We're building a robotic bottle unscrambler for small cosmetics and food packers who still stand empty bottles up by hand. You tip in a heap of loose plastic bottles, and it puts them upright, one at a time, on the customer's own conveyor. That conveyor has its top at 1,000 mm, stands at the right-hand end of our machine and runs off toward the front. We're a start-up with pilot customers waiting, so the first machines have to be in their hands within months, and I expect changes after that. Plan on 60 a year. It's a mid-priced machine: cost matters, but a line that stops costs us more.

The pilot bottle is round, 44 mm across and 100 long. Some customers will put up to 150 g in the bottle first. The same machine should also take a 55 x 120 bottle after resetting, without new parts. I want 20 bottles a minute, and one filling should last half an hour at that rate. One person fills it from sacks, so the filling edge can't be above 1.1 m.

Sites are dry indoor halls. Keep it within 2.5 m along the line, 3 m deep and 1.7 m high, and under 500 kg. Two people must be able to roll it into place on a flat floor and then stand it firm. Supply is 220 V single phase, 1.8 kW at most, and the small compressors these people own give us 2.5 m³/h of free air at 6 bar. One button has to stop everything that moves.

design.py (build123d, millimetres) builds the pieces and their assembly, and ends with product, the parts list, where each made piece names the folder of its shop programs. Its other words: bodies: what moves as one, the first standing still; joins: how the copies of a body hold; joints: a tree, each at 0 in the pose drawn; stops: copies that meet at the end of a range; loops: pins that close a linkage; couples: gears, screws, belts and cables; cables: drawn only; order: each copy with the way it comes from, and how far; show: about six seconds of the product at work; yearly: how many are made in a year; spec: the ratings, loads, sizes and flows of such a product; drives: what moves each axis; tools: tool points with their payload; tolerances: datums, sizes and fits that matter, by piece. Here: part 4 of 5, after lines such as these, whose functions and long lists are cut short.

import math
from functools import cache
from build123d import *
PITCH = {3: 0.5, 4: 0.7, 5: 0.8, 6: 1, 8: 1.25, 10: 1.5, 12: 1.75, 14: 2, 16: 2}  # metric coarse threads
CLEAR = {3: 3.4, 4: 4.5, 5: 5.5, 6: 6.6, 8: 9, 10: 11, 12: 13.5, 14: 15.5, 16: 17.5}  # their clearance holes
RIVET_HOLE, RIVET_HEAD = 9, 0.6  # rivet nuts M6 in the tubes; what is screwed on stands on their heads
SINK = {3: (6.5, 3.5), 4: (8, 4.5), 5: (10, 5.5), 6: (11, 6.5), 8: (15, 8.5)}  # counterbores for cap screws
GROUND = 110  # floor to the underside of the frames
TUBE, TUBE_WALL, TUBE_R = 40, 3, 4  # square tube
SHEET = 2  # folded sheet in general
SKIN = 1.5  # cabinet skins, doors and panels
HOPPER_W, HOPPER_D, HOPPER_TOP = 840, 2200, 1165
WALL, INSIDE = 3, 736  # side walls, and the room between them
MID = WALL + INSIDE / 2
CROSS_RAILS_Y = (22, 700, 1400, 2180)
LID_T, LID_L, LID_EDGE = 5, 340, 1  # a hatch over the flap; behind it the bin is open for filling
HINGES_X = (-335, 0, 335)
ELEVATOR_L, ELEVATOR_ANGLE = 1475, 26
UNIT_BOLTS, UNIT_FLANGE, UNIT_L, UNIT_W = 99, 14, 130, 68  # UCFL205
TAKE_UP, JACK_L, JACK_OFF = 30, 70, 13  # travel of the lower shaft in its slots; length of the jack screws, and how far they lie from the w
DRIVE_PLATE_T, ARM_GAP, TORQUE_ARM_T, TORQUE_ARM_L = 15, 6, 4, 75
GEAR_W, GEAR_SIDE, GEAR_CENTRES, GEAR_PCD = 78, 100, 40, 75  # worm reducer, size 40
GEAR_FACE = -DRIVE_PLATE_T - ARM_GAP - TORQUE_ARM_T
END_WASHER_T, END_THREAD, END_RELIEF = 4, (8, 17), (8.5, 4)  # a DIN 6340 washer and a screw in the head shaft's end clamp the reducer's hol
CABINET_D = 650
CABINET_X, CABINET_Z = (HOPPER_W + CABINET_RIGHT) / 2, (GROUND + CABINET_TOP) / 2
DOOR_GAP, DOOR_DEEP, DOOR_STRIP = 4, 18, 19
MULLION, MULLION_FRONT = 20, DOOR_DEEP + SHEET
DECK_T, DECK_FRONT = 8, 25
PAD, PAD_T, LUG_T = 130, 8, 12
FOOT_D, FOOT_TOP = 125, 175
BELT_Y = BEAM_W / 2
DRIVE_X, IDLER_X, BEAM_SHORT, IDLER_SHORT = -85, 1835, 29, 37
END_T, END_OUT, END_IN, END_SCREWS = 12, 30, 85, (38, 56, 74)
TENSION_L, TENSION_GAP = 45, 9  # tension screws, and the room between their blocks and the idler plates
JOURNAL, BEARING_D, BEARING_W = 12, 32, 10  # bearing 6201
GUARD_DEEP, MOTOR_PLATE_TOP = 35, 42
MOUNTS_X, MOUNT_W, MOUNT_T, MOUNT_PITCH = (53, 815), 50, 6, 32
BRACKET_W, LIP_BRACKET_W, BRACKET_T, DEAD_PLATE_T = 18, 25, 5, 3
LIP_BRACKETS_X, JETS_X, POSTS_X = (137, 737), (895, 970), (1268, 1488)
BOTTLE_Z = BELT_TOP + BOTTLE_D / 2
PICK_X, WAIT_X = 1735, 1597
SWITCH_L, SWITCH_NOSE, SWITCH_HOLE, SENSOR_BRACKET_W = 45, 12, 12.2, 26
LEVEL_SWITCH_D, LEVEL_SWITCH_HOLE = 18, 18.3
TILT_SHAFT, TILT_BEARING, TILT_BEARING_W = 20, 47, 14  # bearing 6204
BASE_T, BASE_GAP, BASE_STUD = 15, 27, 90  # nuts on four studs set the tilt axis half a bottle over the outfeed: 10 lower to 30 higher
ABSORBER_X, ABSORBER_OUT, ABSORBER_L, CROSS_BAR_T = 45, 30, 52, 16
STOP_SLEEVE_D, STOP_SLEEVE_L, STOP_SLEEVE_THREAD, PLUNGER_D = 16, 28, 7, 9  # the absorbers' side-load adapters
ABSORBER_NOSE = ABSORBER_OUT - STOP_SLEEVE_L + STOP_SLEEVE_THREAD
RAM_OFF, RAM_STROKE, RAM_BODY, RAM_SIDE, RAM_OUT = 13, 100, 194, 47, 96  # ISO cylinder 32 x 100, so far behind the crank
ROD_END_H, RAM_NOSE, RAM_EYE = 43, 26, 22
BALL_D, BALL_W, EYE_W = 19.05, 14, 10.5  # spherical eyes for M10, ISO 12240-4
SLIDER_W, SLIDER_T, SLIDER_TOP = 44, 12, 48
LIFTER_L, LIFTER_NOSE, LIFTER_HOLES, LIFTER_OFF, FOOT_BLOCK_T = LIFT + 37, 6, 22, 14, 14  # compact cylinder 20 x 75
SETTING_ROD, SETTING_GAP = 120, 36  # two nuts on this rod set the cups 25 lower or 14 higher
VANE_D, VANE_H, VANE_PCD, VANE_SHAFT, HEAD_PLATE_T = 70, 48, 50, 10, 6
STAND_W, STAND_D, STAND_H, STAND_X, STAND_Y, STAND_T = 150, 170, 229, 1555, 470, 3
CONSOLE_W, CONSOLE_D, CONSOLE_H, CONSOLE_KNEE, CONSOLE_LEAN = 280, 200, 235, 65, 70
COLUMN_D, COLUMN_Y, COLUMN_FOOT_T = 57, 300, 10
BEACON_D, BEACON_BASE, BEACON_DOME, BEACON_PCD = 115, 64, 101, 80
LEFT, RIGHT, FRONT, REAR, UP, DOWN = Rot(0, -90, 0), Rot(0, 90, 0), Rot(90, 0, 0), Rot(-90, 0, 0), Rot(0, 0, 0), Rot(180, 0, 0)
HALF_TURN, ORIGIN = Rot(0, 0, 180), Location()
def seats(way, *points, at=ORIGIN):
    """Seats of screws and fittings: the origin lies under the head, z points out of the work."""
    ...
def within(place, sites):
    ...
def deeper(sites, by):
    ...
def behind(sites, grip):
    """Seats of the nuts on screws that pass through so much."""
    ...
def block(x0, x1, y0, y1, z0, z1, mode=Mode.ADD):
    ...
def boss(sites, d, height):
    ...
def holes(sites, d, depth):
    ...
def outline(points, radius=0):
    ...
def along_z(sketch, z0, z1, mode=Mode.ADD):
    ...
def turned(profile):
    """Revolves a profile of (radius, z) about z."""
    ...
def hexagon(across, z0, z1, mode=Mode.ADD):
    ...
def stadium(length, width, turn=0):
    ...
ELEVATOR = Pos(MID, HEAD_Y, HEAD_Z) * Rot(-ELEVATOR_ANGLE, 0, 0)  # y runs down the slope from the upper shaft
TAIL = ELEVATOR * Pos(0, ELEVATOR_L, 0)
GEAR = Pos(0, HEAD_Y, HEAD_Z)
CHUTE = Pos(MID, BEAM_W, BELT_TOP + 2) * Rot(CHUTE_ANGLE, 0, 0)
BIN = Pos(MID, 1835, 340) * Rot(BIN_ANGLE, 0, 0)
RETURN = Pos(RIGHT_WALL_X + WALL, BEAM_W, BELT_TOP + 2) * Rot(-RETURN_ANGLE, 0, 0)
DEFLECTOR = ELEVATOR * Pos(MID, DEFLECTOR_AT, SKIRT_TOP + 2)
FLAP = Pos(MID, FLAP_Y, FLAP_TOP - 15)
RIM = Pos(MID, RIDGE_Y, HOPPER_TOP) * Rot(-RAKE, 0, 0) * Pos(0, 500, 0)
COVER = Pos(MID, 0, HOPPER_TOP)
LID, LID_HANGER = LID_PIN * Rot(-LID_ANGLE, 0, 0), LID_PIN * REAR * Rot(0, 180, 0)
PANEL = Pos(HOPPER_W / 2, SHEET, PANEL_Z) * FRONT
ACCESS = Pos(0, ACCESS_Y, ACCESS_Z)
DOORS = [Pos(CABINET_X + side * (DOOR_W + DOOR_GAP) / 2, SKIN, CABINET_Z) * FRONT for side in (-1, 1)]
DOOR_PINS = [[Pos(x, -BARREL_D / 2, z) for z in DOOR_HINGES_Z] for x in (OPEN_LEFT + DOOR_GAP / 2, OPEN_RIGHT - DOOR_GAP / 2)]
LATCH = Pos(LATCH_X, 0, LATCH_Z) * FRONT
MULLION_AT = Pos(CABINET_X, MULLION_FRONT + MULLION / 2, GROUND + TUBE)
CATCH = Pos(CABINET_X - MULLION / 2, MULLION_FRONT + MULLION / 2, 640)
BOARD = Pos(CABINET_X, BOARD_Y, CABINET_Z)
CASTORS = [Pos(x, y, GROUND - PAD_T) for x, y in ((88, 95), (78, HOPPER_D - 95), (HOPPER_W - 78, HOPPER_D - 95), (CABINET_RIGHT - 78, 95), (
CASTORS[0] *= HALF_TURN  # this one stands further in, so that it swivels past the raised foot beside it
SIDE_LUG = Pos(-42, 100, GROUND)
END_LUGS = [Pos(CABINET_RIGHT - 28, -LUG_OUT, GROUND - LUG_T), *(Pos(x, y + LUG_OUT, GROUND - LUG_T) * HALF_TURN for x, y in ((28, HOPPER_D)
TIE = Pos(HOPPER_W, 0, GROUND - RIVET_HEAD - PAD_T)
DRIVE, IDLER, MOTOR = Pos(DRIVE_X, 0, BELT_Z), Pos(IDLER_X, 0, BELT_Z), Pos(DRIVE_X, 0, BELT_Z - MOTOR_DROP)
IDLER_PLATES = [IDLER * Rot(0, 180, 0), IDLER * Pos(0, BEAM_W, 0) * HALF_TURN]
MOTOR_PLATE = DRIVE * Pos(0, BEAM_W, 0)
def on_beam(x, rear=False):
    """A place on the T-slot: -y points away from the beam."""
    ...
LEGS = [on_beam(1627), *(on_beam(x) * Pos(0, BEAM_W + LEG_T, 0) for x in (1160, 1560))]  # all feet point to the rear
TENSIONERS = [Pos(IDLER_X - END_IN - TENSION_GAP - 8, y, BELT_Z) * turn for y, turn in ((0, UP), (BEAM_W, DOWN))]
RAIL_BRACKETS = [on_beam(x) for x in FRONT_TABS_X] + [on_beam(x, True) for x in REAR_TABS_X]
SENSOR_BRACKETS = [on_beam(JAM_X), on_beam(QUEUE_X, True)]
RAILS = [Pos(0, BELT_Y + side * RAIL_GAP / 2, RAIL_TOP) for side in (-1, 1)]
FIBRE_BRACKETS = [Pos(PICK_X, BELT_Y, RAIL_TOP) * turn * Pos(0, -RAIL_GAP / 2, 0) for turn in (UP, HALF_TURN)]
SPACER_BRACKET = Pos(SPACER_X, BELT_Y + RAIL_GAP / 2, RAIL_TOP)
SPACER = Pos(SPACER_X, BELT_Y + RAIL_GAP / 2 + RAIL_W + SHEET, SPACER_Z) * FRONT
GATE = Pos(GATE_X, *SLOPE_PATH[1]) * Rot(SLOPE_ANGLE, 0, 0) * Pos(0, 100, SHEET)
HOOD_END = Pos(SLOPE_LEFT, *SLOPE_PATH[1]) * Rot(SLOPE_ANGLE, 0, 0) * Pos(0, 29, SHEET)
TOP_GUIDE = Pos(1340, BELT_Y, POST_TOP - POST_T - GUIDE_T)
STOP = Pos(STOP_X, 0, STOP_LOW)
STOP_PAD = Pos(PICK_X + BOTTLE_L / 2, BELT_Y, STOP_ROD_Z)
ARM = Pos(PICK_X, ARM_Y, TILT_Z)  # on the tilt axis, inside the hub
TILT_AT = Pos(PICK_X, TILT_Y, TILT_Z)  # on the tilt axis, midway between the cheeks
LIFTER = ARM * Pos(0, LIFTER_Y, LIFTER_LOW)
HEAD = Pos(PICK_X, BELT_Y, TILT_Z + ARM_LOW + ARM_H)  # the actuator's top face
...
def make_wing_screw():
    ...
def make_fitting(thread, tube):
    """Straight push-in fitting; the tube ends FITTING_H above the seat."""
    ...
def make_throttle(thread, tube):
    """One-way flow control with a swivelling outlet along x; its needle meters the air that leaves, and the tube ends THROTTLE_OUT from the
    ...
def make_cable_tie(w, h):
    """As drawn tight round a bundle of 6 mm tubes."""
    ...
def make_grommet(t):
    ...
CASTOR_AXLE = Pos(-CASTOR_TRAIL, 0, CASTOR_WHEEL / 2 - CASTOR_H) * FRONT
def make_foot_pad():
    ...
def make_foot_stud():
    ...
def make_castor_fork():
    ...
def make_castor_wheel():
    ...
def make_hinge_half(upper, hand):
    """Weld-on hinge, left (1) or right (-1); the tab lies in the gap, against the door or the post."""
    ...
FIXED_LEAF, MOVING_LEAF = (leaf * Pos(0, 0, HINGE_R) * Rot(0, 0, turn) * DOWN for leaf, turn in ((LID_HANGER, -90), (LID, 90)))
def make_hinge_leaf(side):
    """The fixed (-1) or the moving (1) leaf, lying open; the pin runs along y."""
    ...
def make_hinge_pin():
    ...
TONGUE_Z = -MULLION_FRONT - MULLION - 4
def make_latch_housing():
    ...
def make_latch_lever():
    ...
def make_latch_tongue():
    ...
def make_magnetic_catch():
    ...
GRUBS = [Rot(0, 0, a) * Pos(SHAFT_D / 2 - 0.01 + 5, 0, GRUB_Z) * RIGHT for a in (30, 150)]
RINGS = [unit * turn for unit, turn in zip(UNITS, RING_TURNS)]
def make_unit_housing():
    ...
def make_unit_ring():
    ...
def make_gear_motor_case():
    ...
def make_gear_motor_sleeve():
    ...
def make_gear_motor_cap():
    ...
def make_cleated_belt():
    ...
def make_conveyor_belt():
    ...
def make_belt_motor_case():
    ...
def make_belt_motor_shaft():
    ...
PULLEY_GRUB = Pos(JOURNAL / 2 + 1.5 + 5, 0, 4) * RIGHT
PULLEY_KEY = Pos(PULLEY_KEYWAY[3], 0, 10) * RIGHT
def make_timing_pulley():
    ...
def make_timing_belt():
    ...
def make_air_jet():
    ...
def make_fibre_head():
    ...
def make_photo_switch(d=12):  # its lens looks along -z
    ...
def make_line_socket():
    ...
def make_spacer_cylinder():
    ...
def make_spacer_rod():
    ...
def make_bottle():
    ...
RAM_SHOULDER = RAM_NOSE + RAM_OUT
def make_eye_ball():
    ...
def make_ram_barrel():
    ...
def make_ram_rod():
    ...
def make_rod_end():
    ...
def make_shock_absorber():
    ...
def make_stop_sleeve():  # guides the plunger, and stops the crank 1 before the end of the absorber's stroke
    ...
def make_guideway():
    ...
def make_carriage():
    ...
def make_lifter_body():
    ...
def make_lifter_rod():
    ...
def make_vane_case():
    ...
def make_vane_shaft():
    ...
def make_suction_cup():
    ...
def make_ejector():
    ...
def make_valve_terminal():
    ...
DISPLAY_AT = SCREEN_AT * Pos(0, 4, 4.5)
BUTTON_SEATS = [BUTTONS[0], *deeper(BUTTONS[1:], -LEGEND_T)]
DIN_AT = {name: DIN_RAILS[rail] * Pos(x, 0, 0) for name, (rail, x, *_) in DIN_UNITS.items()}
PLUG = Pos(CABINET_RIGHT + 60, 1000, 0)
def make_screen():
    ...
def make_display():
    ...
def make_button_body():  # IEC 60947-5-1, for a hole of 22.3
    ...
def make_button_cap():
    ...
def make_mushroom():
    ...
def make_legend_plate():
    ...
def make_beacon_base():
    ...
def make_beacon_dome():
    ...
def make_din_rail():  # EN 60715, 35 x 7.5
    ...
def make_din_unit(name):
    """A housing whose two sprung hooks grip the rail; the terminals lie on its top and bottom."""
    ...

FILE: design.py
def make_inverter():
    with BuildPart() as inverter:
        block(-42, 42, -4, 0, -86, 86)
        block(-42, 42, -130, -4, -70, 70)
        holes(within(INVERTER, INVERTER_SCREWS), CLEAR[4], 4)
    return inverter.part


def make_earth_bar():
    with BuildPart() as bar:
        block(-50, 50, -8, 0, -6, 6)
        holes(within(EARTH_BAR, EARTH_SCREWS), CLEAR[4], 8)
    return bar.part


def make_main_switch():
    with BuildPart() as switch:
        slab(48, 48, 3, -60, -SKIN)
        holes(deeper(within(SWITCH, SWITCH_SCREWS), 4 + SKIN), 4, 9)
        block(-2.5, 2.5, -2.5, 2.5, -14, 0, Mode.SUBTRACT)
    return switch.part


def make_switch_handle():
    with BuildPart() as handle:
        slab(64, 64, 5, 0, 4)
        rod(26, 4, 12)
        block(-24, 24, -5, 5, 12, 28)
        block(-2.5, 2.5, -2.5, 2.5, -12, 0)
        holes(within(SWITCH, SWITCH_SCREWS), CLEAR[4], 4)
    return handle.part


def make_air_unit():  # shut-off, filter regulator with gauge, soft-start and dump valve
    with BuildPart() as unit:
        block(-21, 21, -70, 70, 0, 44)
        boss(seats(RIGHT, (21, 0, 24)), 36, 75)
        boss(seats(LEFT, (-21, 0, 24)), 30, 45)
        boss(seats(LEFT, (-21, 48, 24)), 24, 22)
        block(-55, -21, -62, -34, 8, 38)
        rod(40, 44, 64)
        holes(deeper(within(AIR_UNIT, AIR_UNIT_SCREWS), SKIN), 5, 9)
        holes(seats(REAR, (0, 70, 24)), 13.16, 12)  # G1/4 inlet
    return unit.part


def make_gland():
    with BuildPart() as gland:
        turned([(5.05, -10), (10, -10), (10, 0), (11, 0), (11, 20), (7, 25), (5.05, 25)])
        hexagon(24, 0, 5)
        rod(10.1, -10, 25, Mode.SUBTRACT)
    return gland.part


def make_mains_plug():
    with BuildPart() as plug:
        along_z(outline([(-12, 0), (12, 0), (22, 45), (-22, 45)], 5), 0, 36)
        boss(seats(REAR, (-9.5, 44, 18), (9.5, 44, 18)), 4.8, 20)
    return plug.part


# ---- Fasteners: each size with the seats that take it

GRUB_SCREWS = [ring * grub for ring in RINGS for grub in GRUBS]
PULLEY_SCREWS = [pulley * PULLEY_GRUB for pulley in PULLEYS]
BELT_GUARD_SCREWS = deeper(GUARD_POSTS, -GUARD_DEEP - SKIN)
TONGUE_SCREW = seats(DOWN, (0, 0, TONGUE_Z), at=LATCH)
UNIT_NUTS, CATCH_NUTS, FIBRE_NUTS = behind(UNIT_SCREWS[2:4], UNIT_FLANGE + WALL), behind(CATCH_SCREWS, 14 + MULLION), behind(FIBRE_HEADS, SHEET)
LEAF_NUTS, LID_NUTS = behind(LEAF_SCREWS, LEAF_GRIP + SHEET), behind(LID_SCREWS, LEAF_GRIP + LID_T)
SCREEN_NUTS, BEACON_NUTS = behind(SCREEN_SITES, SHEET), behind(BEACON_SITES, SHEET)
TENSION_NUTS, JACK_NUTS = deeper(TENSION_SCREWS, TENSION_L - TENSION_GAP - 16), deeper(JACK_SCREWS, JACK_L - TAKE_UP / 2 - 22)  # they lock the setting
EARTH_RINGS, EARTH_WASHERS, EARTH_NUTS = (deeper(EARTH_STUDS, -z) for z in (1, 1.8, 2.3))
SWITCH_NUTS = [nut for switch in PHOTO_SWITCHES for nut in (switch, *behind([switch], BRACKET_T))]  # outer, inner
LEVEL_SWITCH_NUTS = [LEVEL_SWITCH, *behind([LEVEL_SWITCH], SHEET)]
PANEL_NUTS = [*behind(BUTTONS, SHEET), *behind([LATCH], SKIN)]
CLINCH_NUTS = {
    **{sheet: behind(sites, WALL + SHEET) for sheet, sites in (("Bin floor-1", BIN_SCREWS), ("Rim strip-1", RIM_SCREWS[:2]), ("Rim strip-2", RIM_SCREWS[2:]), ("Chute-1", CHUTE_SCREWS),
                                                                ("Slider bed-1", BED_SCREWS), ("Skirt-1", SKIRT_SITES[:4]), ("Skirt-2", SKIRT_SITES[4:]), ("Guard-1", GUARD_SCREWS))},
    "Left wall-1": behind(ACCESS_SCREWS, SKIN + WALL) + behind(WALL_SCREWS, WALL), "Right wall-1": behind(RETURN_SCREWS, SHEET + WALL), "Panel frame-1": behind(PANEL_SCREWS, SKIN + WALL),
    "Cover-1": behind(COVER_SCREWS, WALL + SHEET) + behind(COVER_TOP_SCREWS, SHEET),
    "Return chute-1": behind(GUARD_SIDE_SCREWS, 2 * SHEET), "Sloping plate-1": behind(WING_SCREWS + HOOD_END_SCREWS, 2 * SHEET)}
SMALL_CLINCH_NUTS = {
    "Electrical plate-1": behind(DIN_SCREWS, 1 + SHEET) + behind(INVERTER_SCREWS, 4 + SHEET) + behind(EARTH_SCREWS, 8 + SHEET), "Console back-1": behind(CONSOLE_SCREWS, 2 * SHEET)}
PRESSED_NUTS = {**CLINCH_NUTS, **SMALL_CLINCH_NUTS}
RIVET_NUTS = [  # tube and seat
    (tube, site) for tube, sites, grip in (
        ("Sill-2", TIE_SCREWS[:2], PAD_T + RIVET_HEAD), ("Top rail-1", MOUNT_LOWER, MOUNT_T + SHEET), ("Rear rail-1", REAR_WALL_SCREWS[:5], SHEET + RIVET_HEAD),
        ("Rear rail-2", REAR_WALL_SCREWS[5:], SHEET + RIVET_HEAD), ("Base rail-1", TIE_SCREWS[2:], PAD_T + RIVET_HEAD), ("Back rail-1", BOARD_SCREWS[:3], SHEET + RIVET_HEAD),
        ("Back rail-2", BOARD_SCREWS[3:], SHEET + RIVET_HEAD), ("Deck rail-1", DECK_SCREWS[:2], DECK_T + RIVET_HEAD), ("Deck rail-2", DECK_SCREWS[2:4], DECK_T + RIVET_HEAD),
        ("Back rail-2", DECK_SCREWS[4:], DECK_T + RIVET_HEAD)) for site in deeper(sites, grip)]

FASTENERS = {
    "Button screw M4x6": DIN_SCREWS + FIBRE_SCREWS + SPACER_FOOT_SCREWS + CONSOLE_SCREWS + BEAM_SCREW,
    "Button screw M4x8": INVERTER_SCREWS + SPACER_SCREWS,
    "Button screw M4x12": EARTH_SCREWS + SWITCH_SCREWS + DEAD_PLATE_SCREWS,
    "Button screw M5x8": COVER_SCREWS + RIM_SCREWS + CHUTE_SCREWS + BED_SCREWS + SKIRT_SCREWS + BIN_SCREWS + PANEL_SCREWS + ACCESS_SCREWS + GUARD_SCREWS
    + GUARD_SIDE_SCREWS + RETURN_SCREWS + AIR_UNIT_SCREWS + LIP_SCREWS + BELT_GUARD_SCREWS + TONGUE_SCREW + COVER_TOP_SCREWS + WALL_SCREWS + HOOD_END_SCREWS,
    "Button screw M5x12": FLAP_BAR_SCREWS + DEFLECTOR_SCREWS + STAND_SCREWS + RAIL_SCREWS,
    "Button screw M6x12": TAKE_UP_SCREWS + GEAR_SCREWS + LEG_FOOT_SCREWS + UPRIGHT_SCREW,
    "Button screw M6x16": REAR_WALL_SCREWS + BOARD_SCREWS,
    "Countersunk screw M5x16": LEAF_SCREWS,
    "Countersunk screw M5x20": LID_SCREWS,
    "Cap screw M3x20": SPACER_PAD_SCREW,
    "Cap screw M4x10": GUARD_TOP_SCREWS,
    "Cap screw M4x12": CARRIAGE_SCREWS,
    "Cap screw M4x20": BUFFER_SCREWS + VALVE_SCREWS + TUBE_BLOCK_SCREWS + GUIDEWAY_SCREWS,
    "Cap screw M4x30": EJECTOR_SCREWS,
    "Cap screw M4x40": CATCH_SCREWS,
    "Cap screw M5x16": STRIP_SCREWS + HUB_BLOCK_SCREWS + ARM_SCREWS + LIFTER_SCREWS + VANE_SCREWS + HEAD_PLATE_SCREWS,
    "Cap screw M5x20": MOTOR_SCREWS + STOP_SCREWS + DOCK_SCREWS,
    "Cap screw M5x25": FOOT_BLOCK_SCREWS + CROSS_BAR_SCREWS,
    "Cap screw M5x50": COLLAR_SCREWS,
    "Cap screw M6x16": END_PLATE_SCREWS + IDLER_PLATE_SCREWS + MOTOR_PLATE_SCREWS + MOUNT_UPPER + LEG_SCREWS + BRACKET_SCREWS,
    "Cap screw M6x20": TIE_SCREWS + MOUNT_LOWER + DECK_SCREWS,
    "Cap screw M6x25": TENSIONER_SCREWS + PIVOT_BLOCK_SCREWS,
    "Cap screw M8x12": CASTOR_SCREWS,
    "Cap screw M8x20": CHEEK_SCREWS + COLUMN_SCREWS + ANCHOR_SCREW + MODULE_BOLTS + END_WASHER_SCREW,
    "Hexagon bolt M6x45": TENSION_SCREWS,
    "Hexagon bolt M10x70": JACK_SCREWS,
    "Hexagon bolt M14x30": UNIT_SCREWS[4:],
    "Hexagon bolt M14x35": UNIT_SCREWS[:4],
    "Set screw M5x5": PULLEY_SCREWS,
    "Set screw M5x6": CUP_BAR_SCREW,
    "Set screw M6x5": GRUB_SCREWS,
    "Set screw M6x8": TILT_SET_SCREWS,
    "Set screw M6x10": HUB_SCREWS,
    "Set screw M8x12": COLLAR_SET_SCREWS,
    "Clinch nut M4": [site for sites in SMALL_CLINCH_NUTS.values() for site in sites],
    "Clinch nut M5": [site for sites in CLINCH_NUTS.values() for site in sites],
    "Lock nut M5": LEAF_NUTS + LID_NUTS,
    "Nut M4": SCREEN_NUTS + CATCH_NUTS + FIBRE_NUTS,
    "Nut M5": BEACON_NUTS,
    "Nut M6": TENSION_NUTS + SETTING_NUTS + EARTH_NUTS,
    "Nut M8": STOP_NUTS,
    "Nut M10": JACK_NUTS + BASE_LOCK_NUTS + BASE_LOWER_NUTS + BASE_NUTS,
    "Nut M14": UNIT_NUTS,
    "Nut M16": FOOT_NUTS}
HINGE_SITES = [Pos(x, 0, 0) for x in HINGES_X]
Y_PIECE, Y_PIECE_L = Pos(945, -12, 824) * RIGHT, 36
BUNDLE, BUNDLE_WAY = Pos(4, 325 - TUBE_BLOCK.position.Y, 62), (0.15, -0.98, 0.1)  # where the four tubes cross the upright, from the tube block
CUP_LOOP = Pos(PICK_X + 4, -112, 1091)
TIES = [Location(Plane((TUBE_BLOCK * BUNDLE).position, z_dir=BUNDLE_WAY, x_dir=Vector(BUNDLE_WAY).cross(Vector(0, 0, -1)))), CUP_LOOP]


def make_y_piece():
    with BuildPart() as piece:
        rod(10, 0, Y_PIECE_L / 2)
        along_z(stadium(20, 10), Y_PIECE_L / 2 - 4, Y_PIECE_L)
    return piece.part


if __name__ == "__main__":
    sill, cross_rail, front_post, rear_rail, rim_strip, skirt = make_sill(), make_cross_rail(), make_front_post(), make_rear_rail(), make_rim_strip(), make_skirt()
    nut_bar, roller_tube, roller_hub, take_up_block, castor_pad, end_lug = make_nut_bar(), make_roller_tube(), make_roller_hub(), make_take_up_block(), make_castor_pad(), make_end_lug()
    cabinet_post, door_rail, back_rail, base_rail, deck_rail = make_cabinet_post(), make_door_rail(), make_back_rail(), make_base_rail(), make_deck_rail()
    idler_plate, tension_block, mount_plate, leg, rail_bracket, lip_bracket = make_idler_plate(), make_tension_block(), make_mount_plate(), make_leg(), make_rail_bracket(), make_lip_bracket()
    sensor_bracket, fibre_bracket, guide_post, cross_bar, tilt_spacer, console_side = make_sensor_bracket(), make_fibre_bracket(), make_guide_post(), make_cross_bar(), make_tilt_spacer(), make_console_side()
    stand_side, tail_hub = make_stand_side(), make_tail_hub()
    assembly = Compound(children=[
        *[p * sill for p in SILLS],  # Sill
        *[Pos(WALL + TUBE, y, GROUND + TUBE / 2) * cross_rail for y in CROSS_RAILS_Y],  # Cross rail
        *[p * front_post for p in FRONT_POSTS],  # Front post
        TOP_RAIL * make_top_rail(),  # Top rail-1
        Pos(WALL, 0, GROUND + TUBE) * make_belly_pan(),  # Belly pan-1
        *[p * rear_rail for p in REAR_RAILS],  # Rear rail
        WALLS[0] * make_left_wall(),  # Left wall-1
        WALLS[1] * make_right_wall(),  # Right wall-1
        ORIGIN * make_front_skin(),  # Front skin-1
        PANEL * make_panel_frame(),  # Panel frame-1
        PANEL * make_service_panel(),  # Service panel-1
        ACCESS * make_access_panel(),  # Access panel-1
        COVER * make_cover(),  # Cover-1
        *[RIM * turn * rim_strip for turn in (UP, HALF_TURN)],  # Rim strip
        LID * make_lid(),  # Lid-1
        *[p * FIXED_LEAF * make_hinge_leaf(-1) for p in HINGE_SITES],  # Lid hinge fixed leaf
        *[p * FIXED_LEAF * make_hinge_pin() for p in HINGE_SITES],  # Lid hinge pin
        *[p * MOVING_LEAF * make_hinge_leaf(1) for p in HINGE_SITES],  # Lid hinge moving leaf
        Pos(MID, REAR_WALL_Y, 0) * make_rear_wall(),  # Rear wall-1
        BIN * make_bin_floor(),  # Bin floor-1
        STRIP * make_flap(),  # Flap-1
        STRIP * make_clamp_strip(),  # Clamp strip-1
        FLAP * make_flap_bar(),  # Flap bar-1
        ELEVATOR * make_slider_bed(),  # Slider bed-1
        *[SKIRT_AT * turn * skirt for turn in (UP, HALF_TURN)],  # Skirt
        CHUTE * make_chute(),  # Chute-1
        RETURN * make_return_chute(),  # Return chute-1
        DEFLECTOR * make_deflector(),  # Deflector-1
        GUARD * make_guard(),  # Guard-1
        LEVEL_SWITCH * make_photo_switch(LEVEL_SWITCH_D),  # Level switch-1
        *[p * make_nut(LEVEL_SWITCH_D, 24, 4) for p in LEVEL_SWITCH_NUTS],  # Level switch nut
        REFLECTOR * make_reflector(),  # Reflector-1

        *[p * roller_tube for p in (ELEVATOR, TAIL)],  # Roller tube
        *[p * roller_hub for p in HUBS[:2]],  # Roller hub
        *[p * tail_hub for p in HUBS[2:]],  # Tail hub
        ELEVATOR * make_head_shaft(),  # Head shaft-1
        TAIL * make_tail_shaft(),  # Tail shaft-1
        *[p * make_key(8, 7, 25) for p in HUB_KEYS],  # Roller key
        *[p * make_unit_housing() for p in UNITS],  # Flange bearing housing
        *[p * make_unit_ring() for p in RINGS],  # Flange bearing ring
        *[p * take_up_block for p in TAKE_UPS],  # Take up block
        *[p * nut_bar for p in NUT_BARS],  # Nut bar
        ELEVATOR * make_cleated_belt(),  # Cleated belt-1
        GEAR * make_drive_plate(),  # Drive plate-1
        GEAR * make_torque_arm(),  # Torque arm-1
        ANCHOR_SCREW[0] * Pos(0, 0, -TORQUE_ARM_T - ARM_GAP) * make_sleeve(8.4, 16, ARM_GAP),  # Anchor spacer-1
        GEAR_KEY * make_key(6, 6, 32),  # Gear key-1
        GEAR * make_gear_motor_case(),  # Elevator gear motor-1
        GEAR * Rot(-ELEVATOR_ANGLE, 0, 0) * make_gear_motor_sleeve(),  # Elevator gear motor output-1
        END_WASHER * make_sleeve(8.4, 23, END_WASHER_T),  # End washer-1
        GEAR * Pos(GEAR_FACE - GEAR_W, 0, 0) * LEFT * make_gear_motor_cap(),  # Elevator gear motor cap-1

        CABINET_POSTS[0] * make_joining_post(),  # Joining post-1
        *[p * cabinet_post for p in CABINET_POSTS[1:]],  # Cabinet post
        *[p * door_rail for p in DOOR_RAILS],  # Door rail
        *[p * back_rail for p in BACK_RAILS],  # Back rail
        *[p * base_rail for p in BASE_RAILS],  # Base rail
        *[p * deck_rail for p in DECK_RAILS],  # Deck rail
        MULLION_AT * make_mullion(),  # Mullion-1
        SIDE_SKINS[0] * make_left_skin(),  # Left skin-1
        SIDE_SKINS[1] * make_right_skin(),  # Right skin-1
        Pos(HOPPER_W, CABINET_D - SKIN, GROUND) * make_rear_skin(),  # Rear skin-1
        Pos(CABINET_X, TUBE, GROUND + TUBE_R) * make_cabinet_floor(),  # Cabinet floor-1
        DECK * make_deck(),  # Deck-1
        DOORS[0] * make_left_door(),  # Left door-1
        Pos(CABINET_X + (MULLION - DOOR_STRIP) / 2, DOOR_DEEP + SHEET / 2, CABINET_Z) * make_door_strip(),  # Door strip-1
        DOORS[1] * make_right_door(),  # Right door-1
        *[p * make_hinge_half(False, 1) for p in DOOR_PINS[0]],  # Left hinge pin half
        *[p * make_hinge_half(True, 1) for p in DOOR_PINS[0]],  # Left hinge upper half
        *[p * make_hinge_half(False, -1) for p in DOOR_PINS[1]],  # Right hinge pin half
        *[p * make_hinge_half(True, -1) for p in DOOR_PINS[1]],  # Right hinge upper half
        LATCH * make_latch_housing(),  # Latch housing-1
        LATCH * make_latch_lever(),  # Latch lever-1
        LATCH * make_latch_tongue(),  # Latch tongue-1
        CATCH * make_magnetic_catch(),  # Magnetic catch-1
        *[p * castor_pad for p in CASTORS],  # Castor pad
        *[p * make_castor_fork() for p in CASTORS],  # Castor fork
        *[p * CASTOR_AXLE * make_castor_wheel() for p in CASTORS],  # Castor wheel
        SIDE_LUG * make_side_lug(),  # Side lug-1
        *[p * end_lug for p in END_LUGS],  # End lug
        *[p * make_foot_pad() for p in FEET],  # Foot pad
        *[p * make_foot_stud() for p in FEET],  # Foot stud
        TIE * make_tie_plate(),  # Tie plate-1

        BOARD * make_electrical_plate(),  # Electrical plate-1
        *[p * make_din_rail() for p in DIN_RAILS],  # DIN rail
        DIN_AT["Breaker"] * make_din_unit("Breaker"),  # Breaker-1
        DIN_AT["Power supply"] * make_din_unit("Power supply"),  # Power supply-1
        DIN_AT["PLC"] * make_din_unit("PLC"),  # PLC-1
        DIN_AT["Safety relay"] * make_din_unit("Safety relay"),  # Safety relay-1
        DIN_AT["Contactor"] * make_din_unit("Contactor"),  # Contactor-1
        DIN_AT["Terminals"] * make_din_unit("Terminals"),  # Terminals-1
        DIN_AT["Speed controller"] * make_din_unit("Speed controller"),  # Speed controller-1
        DIN_AT["Fibre amplifiers"] * make_din_unit("Fibre amplifiers"),  # Fibre amplifiers-1
        DIN_AT["Belt contactor"] * make_din_unit("Belt contactor"),  # Belt contactor-1
        DIN_AT["Fuse terminals"] * make_din_unit("Fuse terminals"),  # Fuse terminals-1
        INVERTER * make_inverter(),  # Inverter-1
        EARTH_BAR * make_earth_bar(),  # Earth bar-1
        SWITCH * make_main_switch(),  # Main switch-1
        SWITCH * make_switch_handle(),  # Switch handle-1
        AIR_UNIT * make_air_unit(),  # Air unit-1
        MAINS_GLAND * make_gland(),  # Cable gland-1
        behind([MAINS_GLAND], SKIN)[0] * make_nut(20, 26, 6),  # Gland nut-1
        PLUG * make_mains_plug(),  # Mains plug-1
        *[p * make_grommet(WALL) for p in (*WALL_GROMMETS, STAND_GROMMET)],  # Wall grommet
        *[p * make_grommet(SKIN) for p in SKIN_GROMMETS],  # Skin grommet
        *[p * make_grommet(DECK_T) for p in DECK_GROMMETS],  # Deck grommet
        *[p * make_weld_stud() for p in EARTH_STUDS],  # Weld stud
        *[p * make_ring_terminal() for p in EARTH_RINGS],  # Ring terminal
        *[p * make_terminal_sleeve() for p in EARTH_RINGS],  # Ring terminal sleeve
        *[p * make_sleeve(6.4, 12, 0.5) for p in EARTH_WASHERS],  # Wave washer
        *[p * make_rivet_nut() for _, p in RIVET_NUTS],  # Rivet nut
        *[p * make_big_rivet_nut() for p in MODULE_NUTS],  # Big rivet nut

        DRIVE * Pos(BEAM_SHORT, 0, 0) * make_conveyor_beam(),  # Conveyor beam-1
        *[p * make_slot_nut() for p in SLOT_NUTS],  # Slot nut
        DRIVE * make_end_plate(),  # End plate-1

        *[p * idler_plate for p in IDLER_PLATES],  # Idler plate
        MOTOR_PLATE * make_motor_plate(),  # Motor plate-1
        DRIVE * make_drive_pulley(),  # Drive pulley-1
        IDLER * make_idler_pulley(),  # Idler pulley-1
        *[p * make_sleeve(18.5, BEARING_D, BEARING_W) for p in BELT_BEARINGS],  # Pulley bearing outer ring
        *[p * make_sleeve(JOURNAL, 18.4, BEARING_W) for p in BELT_BEARINGS],  # Pulley bearing inner ring
        DRIVE * make_conveyor_belt(),  # Conveyor belt-1
        MOTOR * make_belt_motor_case(),  # Belt motor-1
        MOTOR * make_belt_motor_shaft(),  # Belt motor shaft-1
        *[p * PULLEY_KEY * make_key(4, 4, 16) for p in PULLEYS],  # Pulley key
        *[p * make_timing_pulley() for p in PULLEYS],  # Timing pulley
        PULLEYS[0] * make_timing_belt(),  # Timing belt-1
        *[p * make_standoff() for p in GUARD_POSTS],  # Standoff
        BELT_GUARD * make_belt_guard(),  # Belt guard-1
        *[p * tension_block for p in TENSIONERS],  # Tension block
        *[on_beam(x) * mount_plate for x in MOUNTS_X],  # Mount plate
        *[p * leg for p in LEGS],  # Leg
        *[p * rail_bracket for p in (*RAIL_BRACKETS, *map(on_beam, JETS_X))],  # Rail bracket
        *[on_beam(x) * lip_bracket for x in LIP_BRACKETS_X],  # Lip bracket
        ORIGIN * make_sloping_plate(),  # Sloping plate-1
        HOOD_END * make_hood_end(),  # Hood end-1
        GATE * make_gate(),  # Gate-1
        *[p * make_wing_screw() for p in WING_SCREWS],  # Wing screw
        *[p * make_air_jet() for p in JETS],  # Air jet
        Y_PIECE * make_y_piece(),  # Y piece-1
        RAILS[0] * make_guide_rail(),  # Guide rail-1
        RAILS[1] * make_rear_guide_rail(),  # Rear guide rail-1
        *[p * sensor_bracket for p in SENSOR_BRACKETS],  # Sensor bracket
        *[p * make_photo_switch() for p in PHOTO_SWITCHES],  # Photo switch
        *[p * make_nut(12, 18, 6) for p in SWITCH_NUTS],  # Switch nut
        *[p * fibre_bracket for p in FIBRE_BRACKETS],  # Fibre bracket
        *[p * make_fibre_head() for p in FIBRE_HEADS],  # Fibre head
        SPACER_BRACKET * make_spacer_bracket(),  # Spacer bracket-1
        SPACER * make_spacer_cylinder(),  # Spacer cylinder-1
        SPACER * make_spacer_rod(),  # Spacer cylinder rod-1
        SPACER_PAD * make_spacer_pad(),  # Spacer pad-1
        *[on_beam(x) * guide_post for x in POSTS_X],  # Guide post
        TOP_GUIDE * make_top_guide(),  # Top guide-1
        *[p * make_star_knob() for p in KNOBS],  # Star knob
        *[p * make_clamping_lever() for p in LEVERS],  # Clamping lever
        STOP * make_stop_bar(),  # Stop bar-1
        STOP_PAD * make_stop_pad(),  # Stop pad-1
        STOP_ROD * make_pin(8, -100, 0),  # Stop rod-1
        BUFFER * make_buffer_strip(),  # Buffer strip-1
        DOCK * make_docking_block(),  # Docking block-1
        DEAD_PLATE * make_dead_plate(),  # Dead plate-1
        LINE_SOCKET * make_line_socket(),  # Line socket-1
        Pos(WAIT_X, BELT_Y, BOTTLE_Z) * make_bottle(),  # Bottle-1

        BASE * make_base_plate(),  # Base plate-1
        *[p * make_pin(10, -BASE_STUD, 0) for p in BASE_STUDS],  # Base stud
        STAND * make_stand_foot(),  # Stand foot-1
        STAND * make_stand(),  # Stand-1
        *[STAND * Pos(x, 0, 0) * stand_side for x in (-STAND_W / 2, STAND_W / 2 - STAND_T)],  # Stand side
        VALVES * make_valve_terminal(),  # Valve terminal-1
        TILT_AT * make_front_cheek(),  # Front cheek-1
        TILT_AT * make_rear_cheek(),  # Rear cheek-1
        PIVOT_BLOCK * make_pivot_block(),  # Pivot block-1
        *[p * make_pin(6, 0, 24) for p in deeper(CHEEK_DOWELS, 12)],  # Dowel
        *[p * cross_bar for p in CROSS_BARS],  # Cross bar
        *[p * make_shock_absorber() for p in CROSS_BARS],  # Shock absorber
        *[p * make_stop_sleeve() for p in CROSS_BARS],  # Stop sleeve
        *[p * make_nut(12, 18, 6) for p in behind(CROSS_BARS, CROSS_BAR_T)],  # Absorber nut
        *[p * make_sleeve(28.7, TILT_BEARING, TILT_BEARING_W) for p in TILT_BEARINGS],  # Tilt bearing outer ring
        *[p * make_sleeve(TILT_SHAFT, 28.6, TILT_BEARING_W) for p in TILT_BEARINGS],  # Tilt bearing inner ring
        TILT_AT * make_tilt_shaft(),  # Tilt shaft-1
        *[p * tilt_spacer for p in TILT_SPACERS],  # Tilt spacer
        TILT_KEYS[0] * make_key(6, 6, 25),  # Hub key-1
        TILT_KEYS[1] * make_key(6, 6, 18),  # Crank key-1
        TILT_AT * make_crank(),  # Crank-1
        ARM * make_hub_block(),  # Hub block-1
        ARM * make_upright(),  # Upright-1
        GUIDEWAY * make_guideway(),  # Guideway-1
        CARRIAGE * make_carriage(),  # Carriage-1
        LIFTER * make_foot_block(),  # Foot block-1
        LIFTER * make_lifter_body(),  # Approach cylinder-1
        LIFTER * make_lifter_rod(),  # Approach cylinder rod-1
        SETTING_NUTS[0] * Pos(0, 0, SETTING_ROD - 12) * make_pin(6, -SETTING_ROD, 0),  # Setting rod-1
        ARM * make_slider(),  # Slider-1
        ARM * make_arm_beam(),  # Arm beam-1
        HEAD * make_head_plate(),  # Head plate-1
        HEAD * make_vane_case(),  # Vane actuator-1
        HEAD * make_vane_shaft(),  # Vane actuator shaft-1
        CUP_BAR_AT * make_cup_bar(),  # Cup bar-1
        *[p * make_suction_cup() for p in CUPS],  # Suction cup
        RAM * make_ram_barrel(),  # Tilt cylinder-1
        RAM * make_ram_rod(),  # Tilt cylinder rod-1
        ROD_END * make_rod_end(),  # Rod end-1
        RAM * Pos(0, 0, RAM_SHOULDER) * make_nut(10, 16, 5),  # Rod nut-1
        PIN_SPACERS[0] * Pos(0, 0, RAM_OFF) * make_eye_ball(),  # Rod end ball-1
        PIN_SPACERS[1] * Pos(0, 0, RAM_OFF) * make_eye_ball(),  # Tilt cylinder ball-1
        *[p * make_cap_screw(10, 35) for p in CYLINDER_PINS],  # Cylinder pin
        *[p * make_sleeve(10.1, 20, RAM_OFF - BALL_W / 2) for p in PIN_SPACERS],  # Pin spacer
        TUBE_BLOCK * make_tube_block(),  # Tube block-1
        EJECTOR * make_ejector(),  # Ejector-1
        *[p * make_throttle(5, 4) for p in SMALL_THROTTLES],  # Small throttle
        *[p * make_throttle(5, 6) for p in HEAD_THROTTLES],  # Head throttle
        *[p * make_fitting(5, 6) for p in CUP_PORTS],  # Head fitting
        *[p * make_throttle(G_EIGHTH, 6) for p in RAM_PORTS],  # Large throttle
        TIES[0] * make_cable_tie(11.6, 11.6),  # Bundle tie-1
        TIES[1] * make_cable_tie(11.6, 5.6),  # Loop tie-1

        COLUMN * make_column_foot(),  # Column foot-1
        COLUMN * Pos(0, 0, COLUMN_FOOT_T) * make_column(),  # Column-1
        COLLAR * make_collar(),  # Collar-1
        CONSOLE * make_console_shell(),  # Console shell-1
        *[CONSOLE * Pos(x, 0, 0) * console_side for x in (-CONSOLE_W / 2, CONSOLE_W / 2 - SHEET)],  # Console side
        CONSOLE * make_console_back(),  # Console back-1
        CONSOLE_PLATE_AT * make_console_plate(),  # Console plate-1
        SCREEN_AT * make_screen(),  # Touch screen-1
        DISPLAY_AT * make_display(),  # Touch screen glass-1
        *[p * make_legend_plate() for p in BUTTONS[1:]],  # Legend plate
        *[p * make_button_body() for p in BUTTON_SEATS[:2]],  # Start button
        *[p * make_button_cap() for p in BUTTON_SEATS[:2]],  # Start button cap
        BUTTON_SEATS[2] * make_button_body(),  # Stop button-1
        BUTTON_SEATS[2] * make_button_cap(),  # Stop button cap-1
        BUTTON_SEATS[3] * make_button_body(),  # Emergency stop-1
        BUTTON_SEATS[3] * make_mushroom(),  # Emergency stop mushroom-1
        *[p * make_nut(22, 27, 6) for p in PANEL_NUTS],  # Panel nut
        BEACON * make_beacon_base(),  # Beacon-1
        BEACON * Pos(0, 0, BEACON_BASE) * make_beacon_dome(),  # Beacon dome-1

        *[p * make_button_screw(4, 6) for p in FASTENERS["Button screw M4x6"]],  # Button screw M4x6
        *[p * make_button_screw(4, 8) for p in FASTENERS["Button screw M4x8"]],  # Button screw M4x8
        *[p * make_button_screw(4, 12) for p in FASTENERS["Button screw M4x12"]],  # Button screw M4x12
        *[p * make_button_screw(5, 8) for p in FASTENERS["Button screw M5x8"]],  # Button screw M5x8
        *[p * make_button_screw(5, 12) for p in FASTENERS["Button screw M5x12"]],  # Button screw M5x12
        *[p * make_button_screw(6, 12) for p in FASTENERS["Button screw M6x12"]],  # Button screw M6x12
        *[p * make_button_screw(6, 16) for p in FASTENERS["Button screw M6x16"]],  # Button screw M6x16
        *[p * make_countersunk_screw(5, 16) for p in FASTENERS["Countersunk screw M5x16"]],  # Countersunk screw M5x16
        *[p * make_countersunk_screw(5, 20) for p in FASTENERS["Countersunk screw M5x20"]],  # Countersunk screw M5x20
        *[p * make_cap_screw(3, 20) for p in FASTENERS["Cap screw M3x20"]],  # Cap screw M3x20
        *[p * make_cap_screw(4, 10) for p in FASTENERS["Cap screw M4x10"]],  # Cap screw M4x10
        *[p * make_cap_screw(4, 12) for p in FASTENERS["Cap screw M4x12"]],  # Cap screw M4x12
        *[p * make_cap_screw(4, 20) for p in FASTENERS["Cap screw M4x20"]],  # Cap screw M4x20
        *[p * make_cap_screw(4, 30) for p in FASTENERS["Cap screw M4x30"]],  # Cap screw M4x30
        *[p * make_cap_screw(4, 40) for p in FASTENERS["Cap screw M4x40"]],  # Cap screw M4x40
        *[p * make_cap_screw(5, 16) for p in FASTENERS["Cap screw M5x16"]],  # Cap screw M5x16
        *[p * make_cap_screw(5, 20) for p in FASTENERS["Cap screw M5x20"]],  # Cap screw M5x20
        *[p * make_cap_screw(5, 25) for p in FASTENERS["Cap screw M5x25"]],  # Cap screw M5x25
        *[p * make_cap_screw(5, 50) for p in FASTENERS["Cap screw M5x50"]],  # Cap screw M5x50
        *[p * make_cap_screw(6, 16) for p in FASTENERS["Cap screw M6x16"]],  # Cap screw M6x16
        *[p * make_cap_screw(6, 20) for p in FASTENERS["Cap screw M6x20"]],  # Cap screw M6x20
        *[p * make_cap_screw(6, 25) for p in FASTENERS["Cap screw M6x25"]],  # Cap screw M6x25
        *[p * make_cap_screw(8, 12) for p in FASTENERS["Cap screw M8x12"]],  # Cap screw M8x12
        *[p * make_cap_screw(8, 20) for p in FASTENERS["Cap screw M8x20"]],  # Cap screw M8x20
        *[p * make_hexagon_bolt(6, 45) for p in FASTENERS["Hexagon bolt M6x45"]],  # Hexagon bolt M6x45
        *[p * make_hexagon_bolt(10, 70) for p in FASTENERS["Hexagon bolt M10x70"]],  # Hexagon bolt M10x70
        *[p * make_hexagon_bolt(14, 30) for p in FASTENERS["Hexagon bolt M14x30"]],  # Hexagon bolt M14x30
        *[p * make_hexagon_bolt(14, 35) for p in FASTENERS["Hexagon bolt M14x35"]],  # Hexagon bolt M14x35
        *[p * make_set_screw(5, 5) for p in FASTENERS["Set screw M5x5"]],  # Set screw M5x5
        *[p * make_set_screw(5, 6) for p in FASTENERS["Set screw M5x6"]],  # Set screw M5x6
        *[p * make_set_screw(6, 5) for p in FASTENERS["Set screw M6x5"]],  # Set screw M6x5
        *[p * make_set_screw(6, 8) for p in FASTENERS["Set screw M6x8"]],  # Set screw M6x8
        *[p * make_set_screw(6, 10) for p in FASTENERS["Set screw M6x10"]],  # Set screw M6x10
        *[p * make_set_screw(8, 12) for p in FASTENERS["Set screw M8x12"]],  # Set screw M8x12
        *[p * make_clinch_nut(4) for p in FASTENERS["Clinch nut M4"]],  # Clinch nut M4
        *[p * make_clinch_nut(5) for p in FASTENERS["Clinch nut M5"]],  # Clinch nut M5
        *[p * make_lock_nut(5) for p in FASTENERS["Lock nut M5"]],  # Lock nut M5
        *[p * make_nut(4) for p in FASTENERS["Nut M4"]],  # Nut M4
        *[p * make_nut(5) for p in FASTENERS["Nut M5"]],  # Nut M5
        *[p * make_nut(6) for p in FASTENERS["Nut M6"]],  # Nut M6
        *[p * make_nut(8) for p in FASTENERS["Nut M8"]],  # Nut M8
        *[p * make_nut(10) for p in FASTENERS["Nut M10"]],  # Nut M10
        *[p * make_nut(14) for p in FASTENERS["Nut M14"]],  # Nut M14
        *[p * make_nut(16) for p in FASTENERS["Nut M16"]],  # Nut M16
    ])


# ---- What the pieces are

STEEL, BODY_SHEET, STAINLESS, ALUMINIUM, SHAFT_STEEL = "mild steel S235", "steel DC01", "stainless steel 304", "aluminium 6061-T6", "steel C45"
WHITE, BLACK, DARK_RUBBER = "#e9eaec paint", "black anodised", "#26323e rubber"
MADE = {
    (STEEL, WHITE): "Sill, Cross rail, Front post, Top rail, Rear rail, Left wall, Right wall, Panel frame, Joining post, Cabinet post, Door rail, Back rail, Base rail, Deck rail, Mullion, "
                    "Castor pad, Side lug, End lug, Tie plate, Deck, Drive plate",
    (BODY_SHEET, WHITE): "Front skin, Service panel, Access panel, Cover, Rim strip, Left skin, Right skin, Rear skin, Cabinet floor, Left door, Right door, Console shell, Console side, Console back, "
                         "Belly pan, Door strip",
    (STEEL, "zinc steel"): "Roller tube, Roller hub, Tail hub, Torque arm, Take up block, Nut bar, Console plate",
    (STEEL, "#26323e paint"): "Clamp strip",
    ("galvanised steel DX51D", "zinc steel"): "Electrical plate",
    (SHAFT_STEEL, "chrome"): "Head shaft, Tail shaft",
    (SHAFT_STEEL, "zinc steel"): "Drive pulley, Idler pulley, Tilt shaft, Tilt spacer",
    (STAINLESS, "stainless steel"): "Rear wall, Bin floor, Slider bed, Skirt, Guard, Belt guard, Mount plate, Leg, Rail bracket, Lip bracket, Sloping plate, Gate, "
                                    "Hood end, Guide rail, Rear guide rail, Sensor bracket, Fibre bracket, Spacer bracket, Guide post, Top guide, Dead plate, Stand, Stand foot, Stand side, Column, Column foot",
    (STAINLESS, "#a4a8ad paint"): "Chute, Return chute, Deflector",
    ("aluminium 6063-T6", "anodised aluminium"): "Conveyor beam",
    (ALUMINIUM, "anodised aluminium"): "Flap bar, End plate, Idler plate, Tension block, Stop bar, Docking block, Base plate, Head plate, Cup bar, Collar",
    (ALUMINIUM, BLACK): "Motor plate, Front cheek, Rear cheek, Pivot block, Cross bar, Crank, Hub block, Upright, Foot block, Slider, Arm beam",
    ("acetal (POM)", "black plastic"): "Spacer pad, Stop pad, Buffer strip",
    ("acetal (POM)", "white plastic"): "Tube block",
    ("acrylic", "clear"): "Lid",
    ("rubber", DARK_RUBBER): "Flap"}
STANDARDS = {"Button screw": ("ISO7380", "stainless steel"), "Cap screw": ("ISO4762", "blackened steel"), "Hexagon bolt": ("ISO4017", "zinc steel"),
             "Set screw": ("ISO4026", "blackened steel"), "Countersunk screw": ("ISO10642", "stainless steel"), "Nut": ("ISO4032", "zinc steel"), "Lock nut": ("ISO7040", "zinc steel"),
             "Clinch nut": ("CLINCH", "stainless steel")}


def xyz(v):
    return [round(c, 4) for c in (v.position if isinstance(v, Location) else v)]


def way_of(site):
    return xyz(site.z_axis.direction)


def threads(sites, d, length, pitch=None, male=False):
    """Threads that run from these seats into the work."""
    return [{"male": male, "d": d, "pitch": pitch or PITCH[d], "from": xyz(s), "to": xyz(s * Pos(0, 0, -length))} for s in sites]


def stud(d, length, pitch=None):
    return threads([ORIGIN], d, length, pitch, True)


def unit(name, *parts):
    """A bought unit from its parts: (piece, material, finish, grams, threads)."""
    return {piece: {"bought": name, "material": material, "finish": finish, "grams": grams, **({"threads": more[0]} if more else {})} for piece, material, finish, grams, *more in parts}


def key(piece, size, grams):
    return unit(f"parallel key DIN6885 A {size}, steel C45", (piece, SHAFT_STEEL, "bright steel", grams))


def electric(piece, name, grams, finish="light grey plastic"):
    return unit(name, (piece, "PC", finish, grams))


SWITCH_THREAD = threads([Pos(0, 0, SWITCH_L - SWITCH_NOSE)], 12, SWITCH_L, 1, True)
PIECES = {
    **{name: {"folder": name.lower().replace(" ", "_"), "material": material, "finish": finish} for (material, finish), names in MADE.items() for name in names.split(", ")},
    **{name: {"bought": f"{STANDARDS[kind][0]} {size}", "finish": STANDARDS[kind][1]} for name in FASTENERS for kind, size in [name.rsplit(" ", 1)]},
    "Dowel": {"bought": "ISO2338 6x24"}, "Stop rod": {"bought": "ROD M8x100"}, "Absorber nut": {"bought": "ISO4035 M12x1"}, "Rod nut": {"bought": "ISO4035 M10x1.25"},
    "Setting rod": {"bought": "ROD M6x120", "finish": "blackened steel"}, "Wave washer": {"bought": "DIN137 M6"},
    "Base stud": {"bought": "ROD M10x90"}, "Switch nut": {"bought": "ISO4035 M12x1"}, "Cylinder pin": {"bought": "ISO4762 M10x35", "finish": "blackened steel"},
    "Big rivet nut": {"bought": "blind rivet nut M8, reduced head, sheet 0.5-3, steel", "material": "mild steel", "finish": "zinc steel", "grams": 5.5, "set": True, "threads": threads([Pos(0, 0, -5.5)], 8, 8)},
    "Rivet nut": {"bought": "blind rivet nut M6, reduced head, sheet 0.5-3, steel", "material": "mild steel", "finish": "zinc steel", "grams": 3.4, "set": True, "threads": threads([Pos(0, 0, -4.7)], 6, 6.5)},
    "Pulley bearing outer ring": {"bought": "BEARING 6201"}, "Pulley bearing inner ring": {"bought": "BEARING 6201"},
    "Tilt bearing outer ring": {"bought": "BEARING 6204"}, "Tilt bearing inner ring": {"bought": "BEARING 6204"},
    **key("Roller key", "8 x 7 x 25", 10), **key("Gear key", "6 x 6 x 32", 9), **key("Hub key", "6 x 6 x 25", 7), **key("Crank key", "6 x 6 x 18", 5), **key("Pulley key", "4 x 4 x 16", 2),
    **unit("T-slot nut for profile, slot 8, M6, 16 long", ("Slot nut", "mild steel", "zinc steel", 9, threads([Pos(0, 0, 1.2)], 6, 7.6))),
    **unit("hexagon standoff M5 x 35, male and female", ("Standoff", "mild steel", "zinc steel", 14, stud(5, 8) + threads([Pos(0, 0, GUARD_DEEP)], 5, 10))),
    **unit("spacer sleeve 8.4 x 16 x 6", ("Anchor spacer", "mild steel", "zinc steel", 7)),
    **unit("thick washer DIN 6340, 8.4 x 23 x 4, hardened", ("End washer", "hardened steel", "blackened steel", 11)),
    **unit("spacer sleeve 10.1 x 20 x 6", ("Pin spacer", "mild steel", "zinc steel", 11)),
    **unit("weld stud M6 x 12, ISO 13918 PT, steel 4.8, copper plated", ("Weld stud", STEEL, "copper plated steel", 2.3, threads([Pos(0, 0, 12)], 6, 10, male=True))),
    **unit("crimp ring terminal M6, blue, 1.5-2.5 mm2", ("Ring terminal", "copper, tinned", "tin", 1.1), ("Ring terminal sleeve", "PVC", "blue plastic", 0.1)),
    **unit("adjustable clamping lever M6 x 16, lever 45 mm, zinc", ("Clamping lever", "zinc", "black paint", 35, stud(6, 16))),
    **unit("star knob 32, M6x12 stud, DIN 6336", ("Star knob", "PA6", "black plastic", 14, stud(6, 12))),
    **unit("wing screw M5 x 10, DIN 316, stainless", ("Wing screw", STAINLESS, "stainless steel", 8, stud(5, 10))),
    **unit("panel nut M22 x 1.5", ("Panel nut", "zinc", "zinc steel", 10, threads([Pos(0, 0, 6)], 22, 6, 1.5))),
    **unit("levelling foot M16 x 175, base 125, 1000 kg", ("Foot pad", "PA6-GF30", "black plastic", 220), ("Foot stud", "mild steel", "zinc steel", 270, threads([Pos(0, 0, FOOT_TOP)], 16, 135, male=True))),
    **unit("low heavy-duty machine castor, swivel, top plate 100 x 85, 75 x 32 nylon, 250 kg", ("Castor fork", "mild steel", "zinc steel", 900), ("Castor wheel", "PA6", "black plastic", 145)),
    **unit("left-hand weld-on hinge 10 x 50 with tabs", ("Left hinge pin half", STEEL, "dark grey paint", 25), ("Left hinge upper half", STEEL, "dark grey paint", 17)),
    **unit("right-hand weld-on hinge 10 x 50 with tabs", ("Right hinge pin half", STEEL, "dark grey paint", 25), ("Right hinge upper half", STEEL, "dark grey paint", 17)),
    **unit("torque hinge 50 x 50, left, 2.5 N m, for M5", ("Lid hinge fixed leaf", "zinc die-cast", "chrome", 60), ("Lid hinge moving leaf", "zinc die-cast", "chrome", 49),
           ("Lid hinge pin", "stainless steel", "stainless steel", 11)),
    **unit("quarter-turn cabinet latch with lever and key lock, for a 22 mm hole", ("Latch housing", "zinc", "chrome", 90, stud(22, 20, 1.5)),
           ("Latch lever", "zinc", "chrome", 190, threads([Pos(0, 0, TONGUE_Z) * DOWN], 5, 12))),
    **unit("latch tongue 47, square 8", ("Latch tongue", "mild steel", "zinc steel", 22)),
    **unit("magnetic catch 46 x 14, 4 kg", ("Magnetic catch", "ABS", "white plastic", 25)),
    **unit("two-bolt flange ball bearing unit, size 205, bore 25", ("Flange bearing housing", "cast iron", "light grey paint", 535),
           ("Flange bearing ring", "bearing steel 100Cr6", "bright steel", 86, threads(GRUBS, 6, 5))),
    **unit("worm gear motor size 40, 50:1, hollow shaft 18, three-phase 230 V 250 W",
           ("Elevator gear motor", "aluminium", "#8e9196 paint", 7400, threads(deeper(within(GEAR, GEAR_SCREWS), TORQUE_ARM_T), 6, 11)),
           ("Elevator gear motor output", SHAFT_STEEL, "bright steel", 270), ("Elevator gear motor cap", "PP", "black plastic", 20)),
    **unit("PVC belt 540 x 3317 with 16 rows of finger cleats 30 high", ("Cleated belt", "rubber", DARK_RUBBER, 6900)),
    **unit("PVC conveyor belt 90 x 3985, endless", ("Conveyor belt", "rubber", "#2f7a66 rubber", 810)),
    **unit("DC gear motor 24 V 90 W, 15:1, 120 rpm", ("Belt motor", "mild steel", "black paint", 2300, threads(deeper(within(MOTOR, MOTOR_SCREWS), END_T), 5, 11)),
           ("Belt motor shaft", SHAFT_STEEL, "bright steel", 60)),
    **unit("timing pulley HTD 5M, 24 teeth, 15 mm belt, bore 12, keyway", ("Timing pulley", "aluminium 6061", "aluminium", 59, threads(seats(RIGHT, (13.5, 0, 4)), 5, 5.7))),
    **unit("timing belt round-tooth 5 mm, 15 wide, endless, 300 long, 60 teeth", ("Timing belt", "rubber", "black rubber", 15)),
    **unit("air nozzle 1.5, M5 foot, for 4 mm tube", ("Air jet", "brass", "nickel", 45, stud(5, 10))),
    **unit("push-in Y piece for 4 mm tube", ("Y piece", "PBT-GF30", "black plastic", 5)),
    **unit("through-beam optical fibre head M4", ("Fibre head", "brass", "nickel", 2, stud(4, 5.5))),
    **unit("diffuse photo switch M12 with background suppression, 24 V PNP", ("Photo switch", "brass", "nickel", 25, SWITCH_THREAD)),
    **unit("retro-reflective photo switch M18, polarised, 6 m, 24 V PNP", ("Level switch", "brass", "nickel", 50, threads([Pos(0, 0, SWITCH_L - SWITCH_NOSE)], LEVEL_SWITCH_D, SWITCH_L, 1, True))),
    **unit("thin panel nut M18x1, hexagon 24, 4 thick, brass", ("Level switch nut", "brass", "nickel", 9, threads([Pos(0, 0, 4)], LEVEL_SWITCH_D, 4, 1))),
    **unit("self-adhesive reflector foil 30 x 30", ("Reflector", "acrylic", "white plastic", 1)),
    **unit("panel socket M12, four poles, 24 V", ("Line socket", "brass", "nickel", 20, stud(12, 20, 1))),
    **unit("cable tie 2.5 x 100", ("Bundle tie", "PA6", "white plastic", 0.2)), **unit("cable tie 2.5 x 80", ("Loop tie", "PA6", "white plastic", 0.2)),
    **unit("short-stroke air cylinder, bore 12, stroke 5, front holes M4",
           ("Spacer cylinder", "aluminium", "aluminium", 60, threads(deeper(within(SPACER, SPACER_SCREWS), SHEET), 4, 8) + threads(within(SPACER, SPACER_PORTS), 5, 5)),
           ("Spacer cylinder rod", "stainless steel", "stainless steel", 5, threads([Pos(0, 0, 5)], 3, 7))),
    **unit("ISO air cylinder 32 x 100 with spherical rear eye and two reed switches, 483 N at 6 bar", ("Tilt cylinder", "aluminium", "anodised aluminium", 680, threads(within(RAM, RAM_PORTS), G_EIGHTH, 6, 0.907)),
           ("Tilt cylinder rod", "chromed steel C45", "chrome", 200, threads([Pos(0, 0, RAM_SHOULDER + 22)], 10, 22, 1.25, True)), ("Tilt cylinder ball", "bearing steel 100Cr6", "bright steel", 17)),
    **unit("female rod end M10 x 1.25, bore 10, 14 kN", ("Rod end", "mild steel", "zinc steel", 55, threads([Pos(0, 0, -ROD_END_H) * DOWN], 10, 20, 1.25)),
           ("Rod end ball", "bearing steel 100Cr6", "bright steel", 17)),
    **unit("hydraulic shock absorber M12 x 1, 10 stroke, 9 J, with side-load adapter", ("Shock absorber", "mild steel", "blackened steel", 40, threads([Pos(0, 0, ABSORBER_NOSE)], 12, ABSORBER_L, 1, True)),
           ("Stop sleeve", "hardened steel", "blackened steel", 27, threads([Pos(0, 0, ABSORBER_NOSE)], 12, STOP_SLEEVE_THREAD, 1))),
    **unit("profile rail and carriage 15, standard, 180 long, 11.4 kN", ("Guideway", "bearing steel 100Cr6", "bright steel", 260),
           ("Carriage", "bearing steel 100Cr6", "bright steel", 180, threads(deeper(within(CARRIAGE, CARRIAGE_SCREWS), SLIDER_T - SINK[4][1]), 4, 5))),
    **unit("compact air cylinder 20 x 75 with bumpers and two reed switches, inside thread M6",
           ("Approach cylinder", "aluminium", BLACK, 245, threads(deeper(within(LIFTER, LIFTER_SCREWS), FOOT_BLOCK_T - SINK[5][1]), 5, 9.5) + threads(within(LIFTER, LIFTER_PORTS), 5, 5)),
           ("Approach cylinder rod", "stainless steel", "stainless steel", 63, threads([Pos(0, 0, LIFTER_L + LIFTER_NOSE)], 6, 14))),
    **unit("rotary vane air actuator 70, 180 degrees, 1.8 N m at 6 bar",
           ("Vane actuator", "aluminium", "aluminium", 400, threads(deeper(within(HEAD, VANE_SCREWS), HEAD_PLATE_T), 5, 12) + threads(within(HEAD, VANE_PORTS), 5, 5)),
           ("Vane actuator shaft", "stainless steel", "stainless steel", 50)),
    **unit("bellows suction cup 20, silicone, M5", ("Suction cup", "silicone", "white rubber", 5, stud(5, 4.5))),
    **unit("twin vacuum ejector with release pulse, vacuum switch and silencer", ("Ejector", "aluminium", "aluminium", 110)),
    **unit("valve terminal, seven solenoid valves 24 V 1 W, eight inputs", ("Valve terminal", "aluminium", "aluminium", 900)),
    **unit("one-way flow control valve, meter-out, M5, 4 mm tube", ("Small throttle", "brass", "nickel", 8, stud(5, 4))),
    **unit("one-way flow control valve, meter-out, M5, 6 mm tube", ("Head throttle", "brass", "nickel", 9, stud(5, 4))),
    **unit("straight push-in fitting M5, 6 mm tube", ("Head fitting", "brass", "nickel", 6, stud(5, 4))),
    **unit("one-way flow control valve, meter-out, G1/8, 6 mm tube", ("Large throttle", "brass", "nickel", 18, stud(G_EIGHTH, 4, 0.907))),

    **unit("air unit G1/4: shut-off, filter regulator, gauge, soft-start and dump valve 24 V", ("Air unit", "aluminium", "light grey paint", 750, threads(deeper(within(AIR_UNIT, AIR_UNIT_SCREWS), SKIN), 5, 9))),
    **unit("DIN rail 35 x 7.5, 560 long", ("DIN rail", "mild steel", "zinc steel", 200)),
    **electric("Breaker", "circuit breaker, two-pole, 230 V C10", 220), **electric("Power supply", "DIN rail power supply 24 V 240 W", 1000, "grey plastic"),
    **electric("PLC", "PLC 24 V, 24 inputs, 16 transistor outputs, 2 analogue outputs", 450, "dark grey plastic"), **electric("Safety relay", "safety relay 24 V, two channels, monitored reset, three contacts 6 A", 200, "yellow plastic"),
    **electric("Contactor", "contactor 230 V 9 A, coil 24 V", 350), **electric("Terminals", "row of 28 terminal blocks 2.5 mm2 with end clamps", 250),
    **electric("Speed controller", "DC motor speed controller 24 V 8 A", 200), **electric("Fibre amplifiers", "three optical fibre amplifiers 24 V", 150, "black plastic"),
    **electric("Belt contactor", "contactor 24 V DC 20 A with mirror contact, coil 24 V", 350), **electric("Fuse terminals", "row of five fuse terminals 24 V: 8 A, 2 A, 2 A, 1 A, 1 A", 90),
    **electric("Inverter", "frequency inverter 230 V 400 W with fan", 1000, "dark grey plastic"), **electric("Switch handle", "main switch handle, lockable", 60, "red plastic"),
    **electric("Mains plug", "mains plug 230 V 16 A with earth contact", 50, "black plastic"),
    **unit("earth terminal bar, eight ways", ("Earth bar", "brass", "brass", 70)),
    **unit("main switch, two-pole, 230 V 25 A", ("Main switch", "PA6", "black plastic", 130, threads(deeper(within(SWITCH, SWITCH_SCREWS), 4 + SKIN), 4, 9))),
    **unit("cable gland M20 x 1.5", ("Cable gland", "PA6", "black plastic", 10, stud(20, 10, 1.5))),
    **unit("gland lock nut M20 x 1.5", ("Gland nut", "PA6", "black plastic", 2, threads([Pos(0, 0, 6)], 20, 6, 1.5))),
    **unit("rubber grommet 30 x 24, 3 mm panel", ("Wall grommet", "rubber", "black rubber", 5)),
    **unit("rubber grommet 30 x 24, 1.5 mm panel", ("Skin grommet", "rubber", "black rubber", 5)),
    **unit("rubber grommet 30 x 24, 8 mm panel", ("Deck grommet", "rubber", "black rubber", 6)),
    **unit("touch screen 7 inch, 24 V 6 W", ("Touch screen", "ABS", "#2e2c38 plastic", 650, threads([s * DOWN * Pos(0, 0, 9) for s in within(SCREEN_AT, SCREEN_SITES)], 4, 9, male=True)),
           ("Touch screen glass", "glass", "#3f7be6 plastic", 20)),
    **unit("legend plate for a 22 mm button", ("Legend plate", "ABS", "black plastic", 1)),
    **unit("push button 22 mm, green, 1 NO, 24 V", ("Start button", "zinc", "chrome", 45, stud(22, 16, 1.5)), ("Start button cap", "PC", "#1d6b48 plastic", 4)),
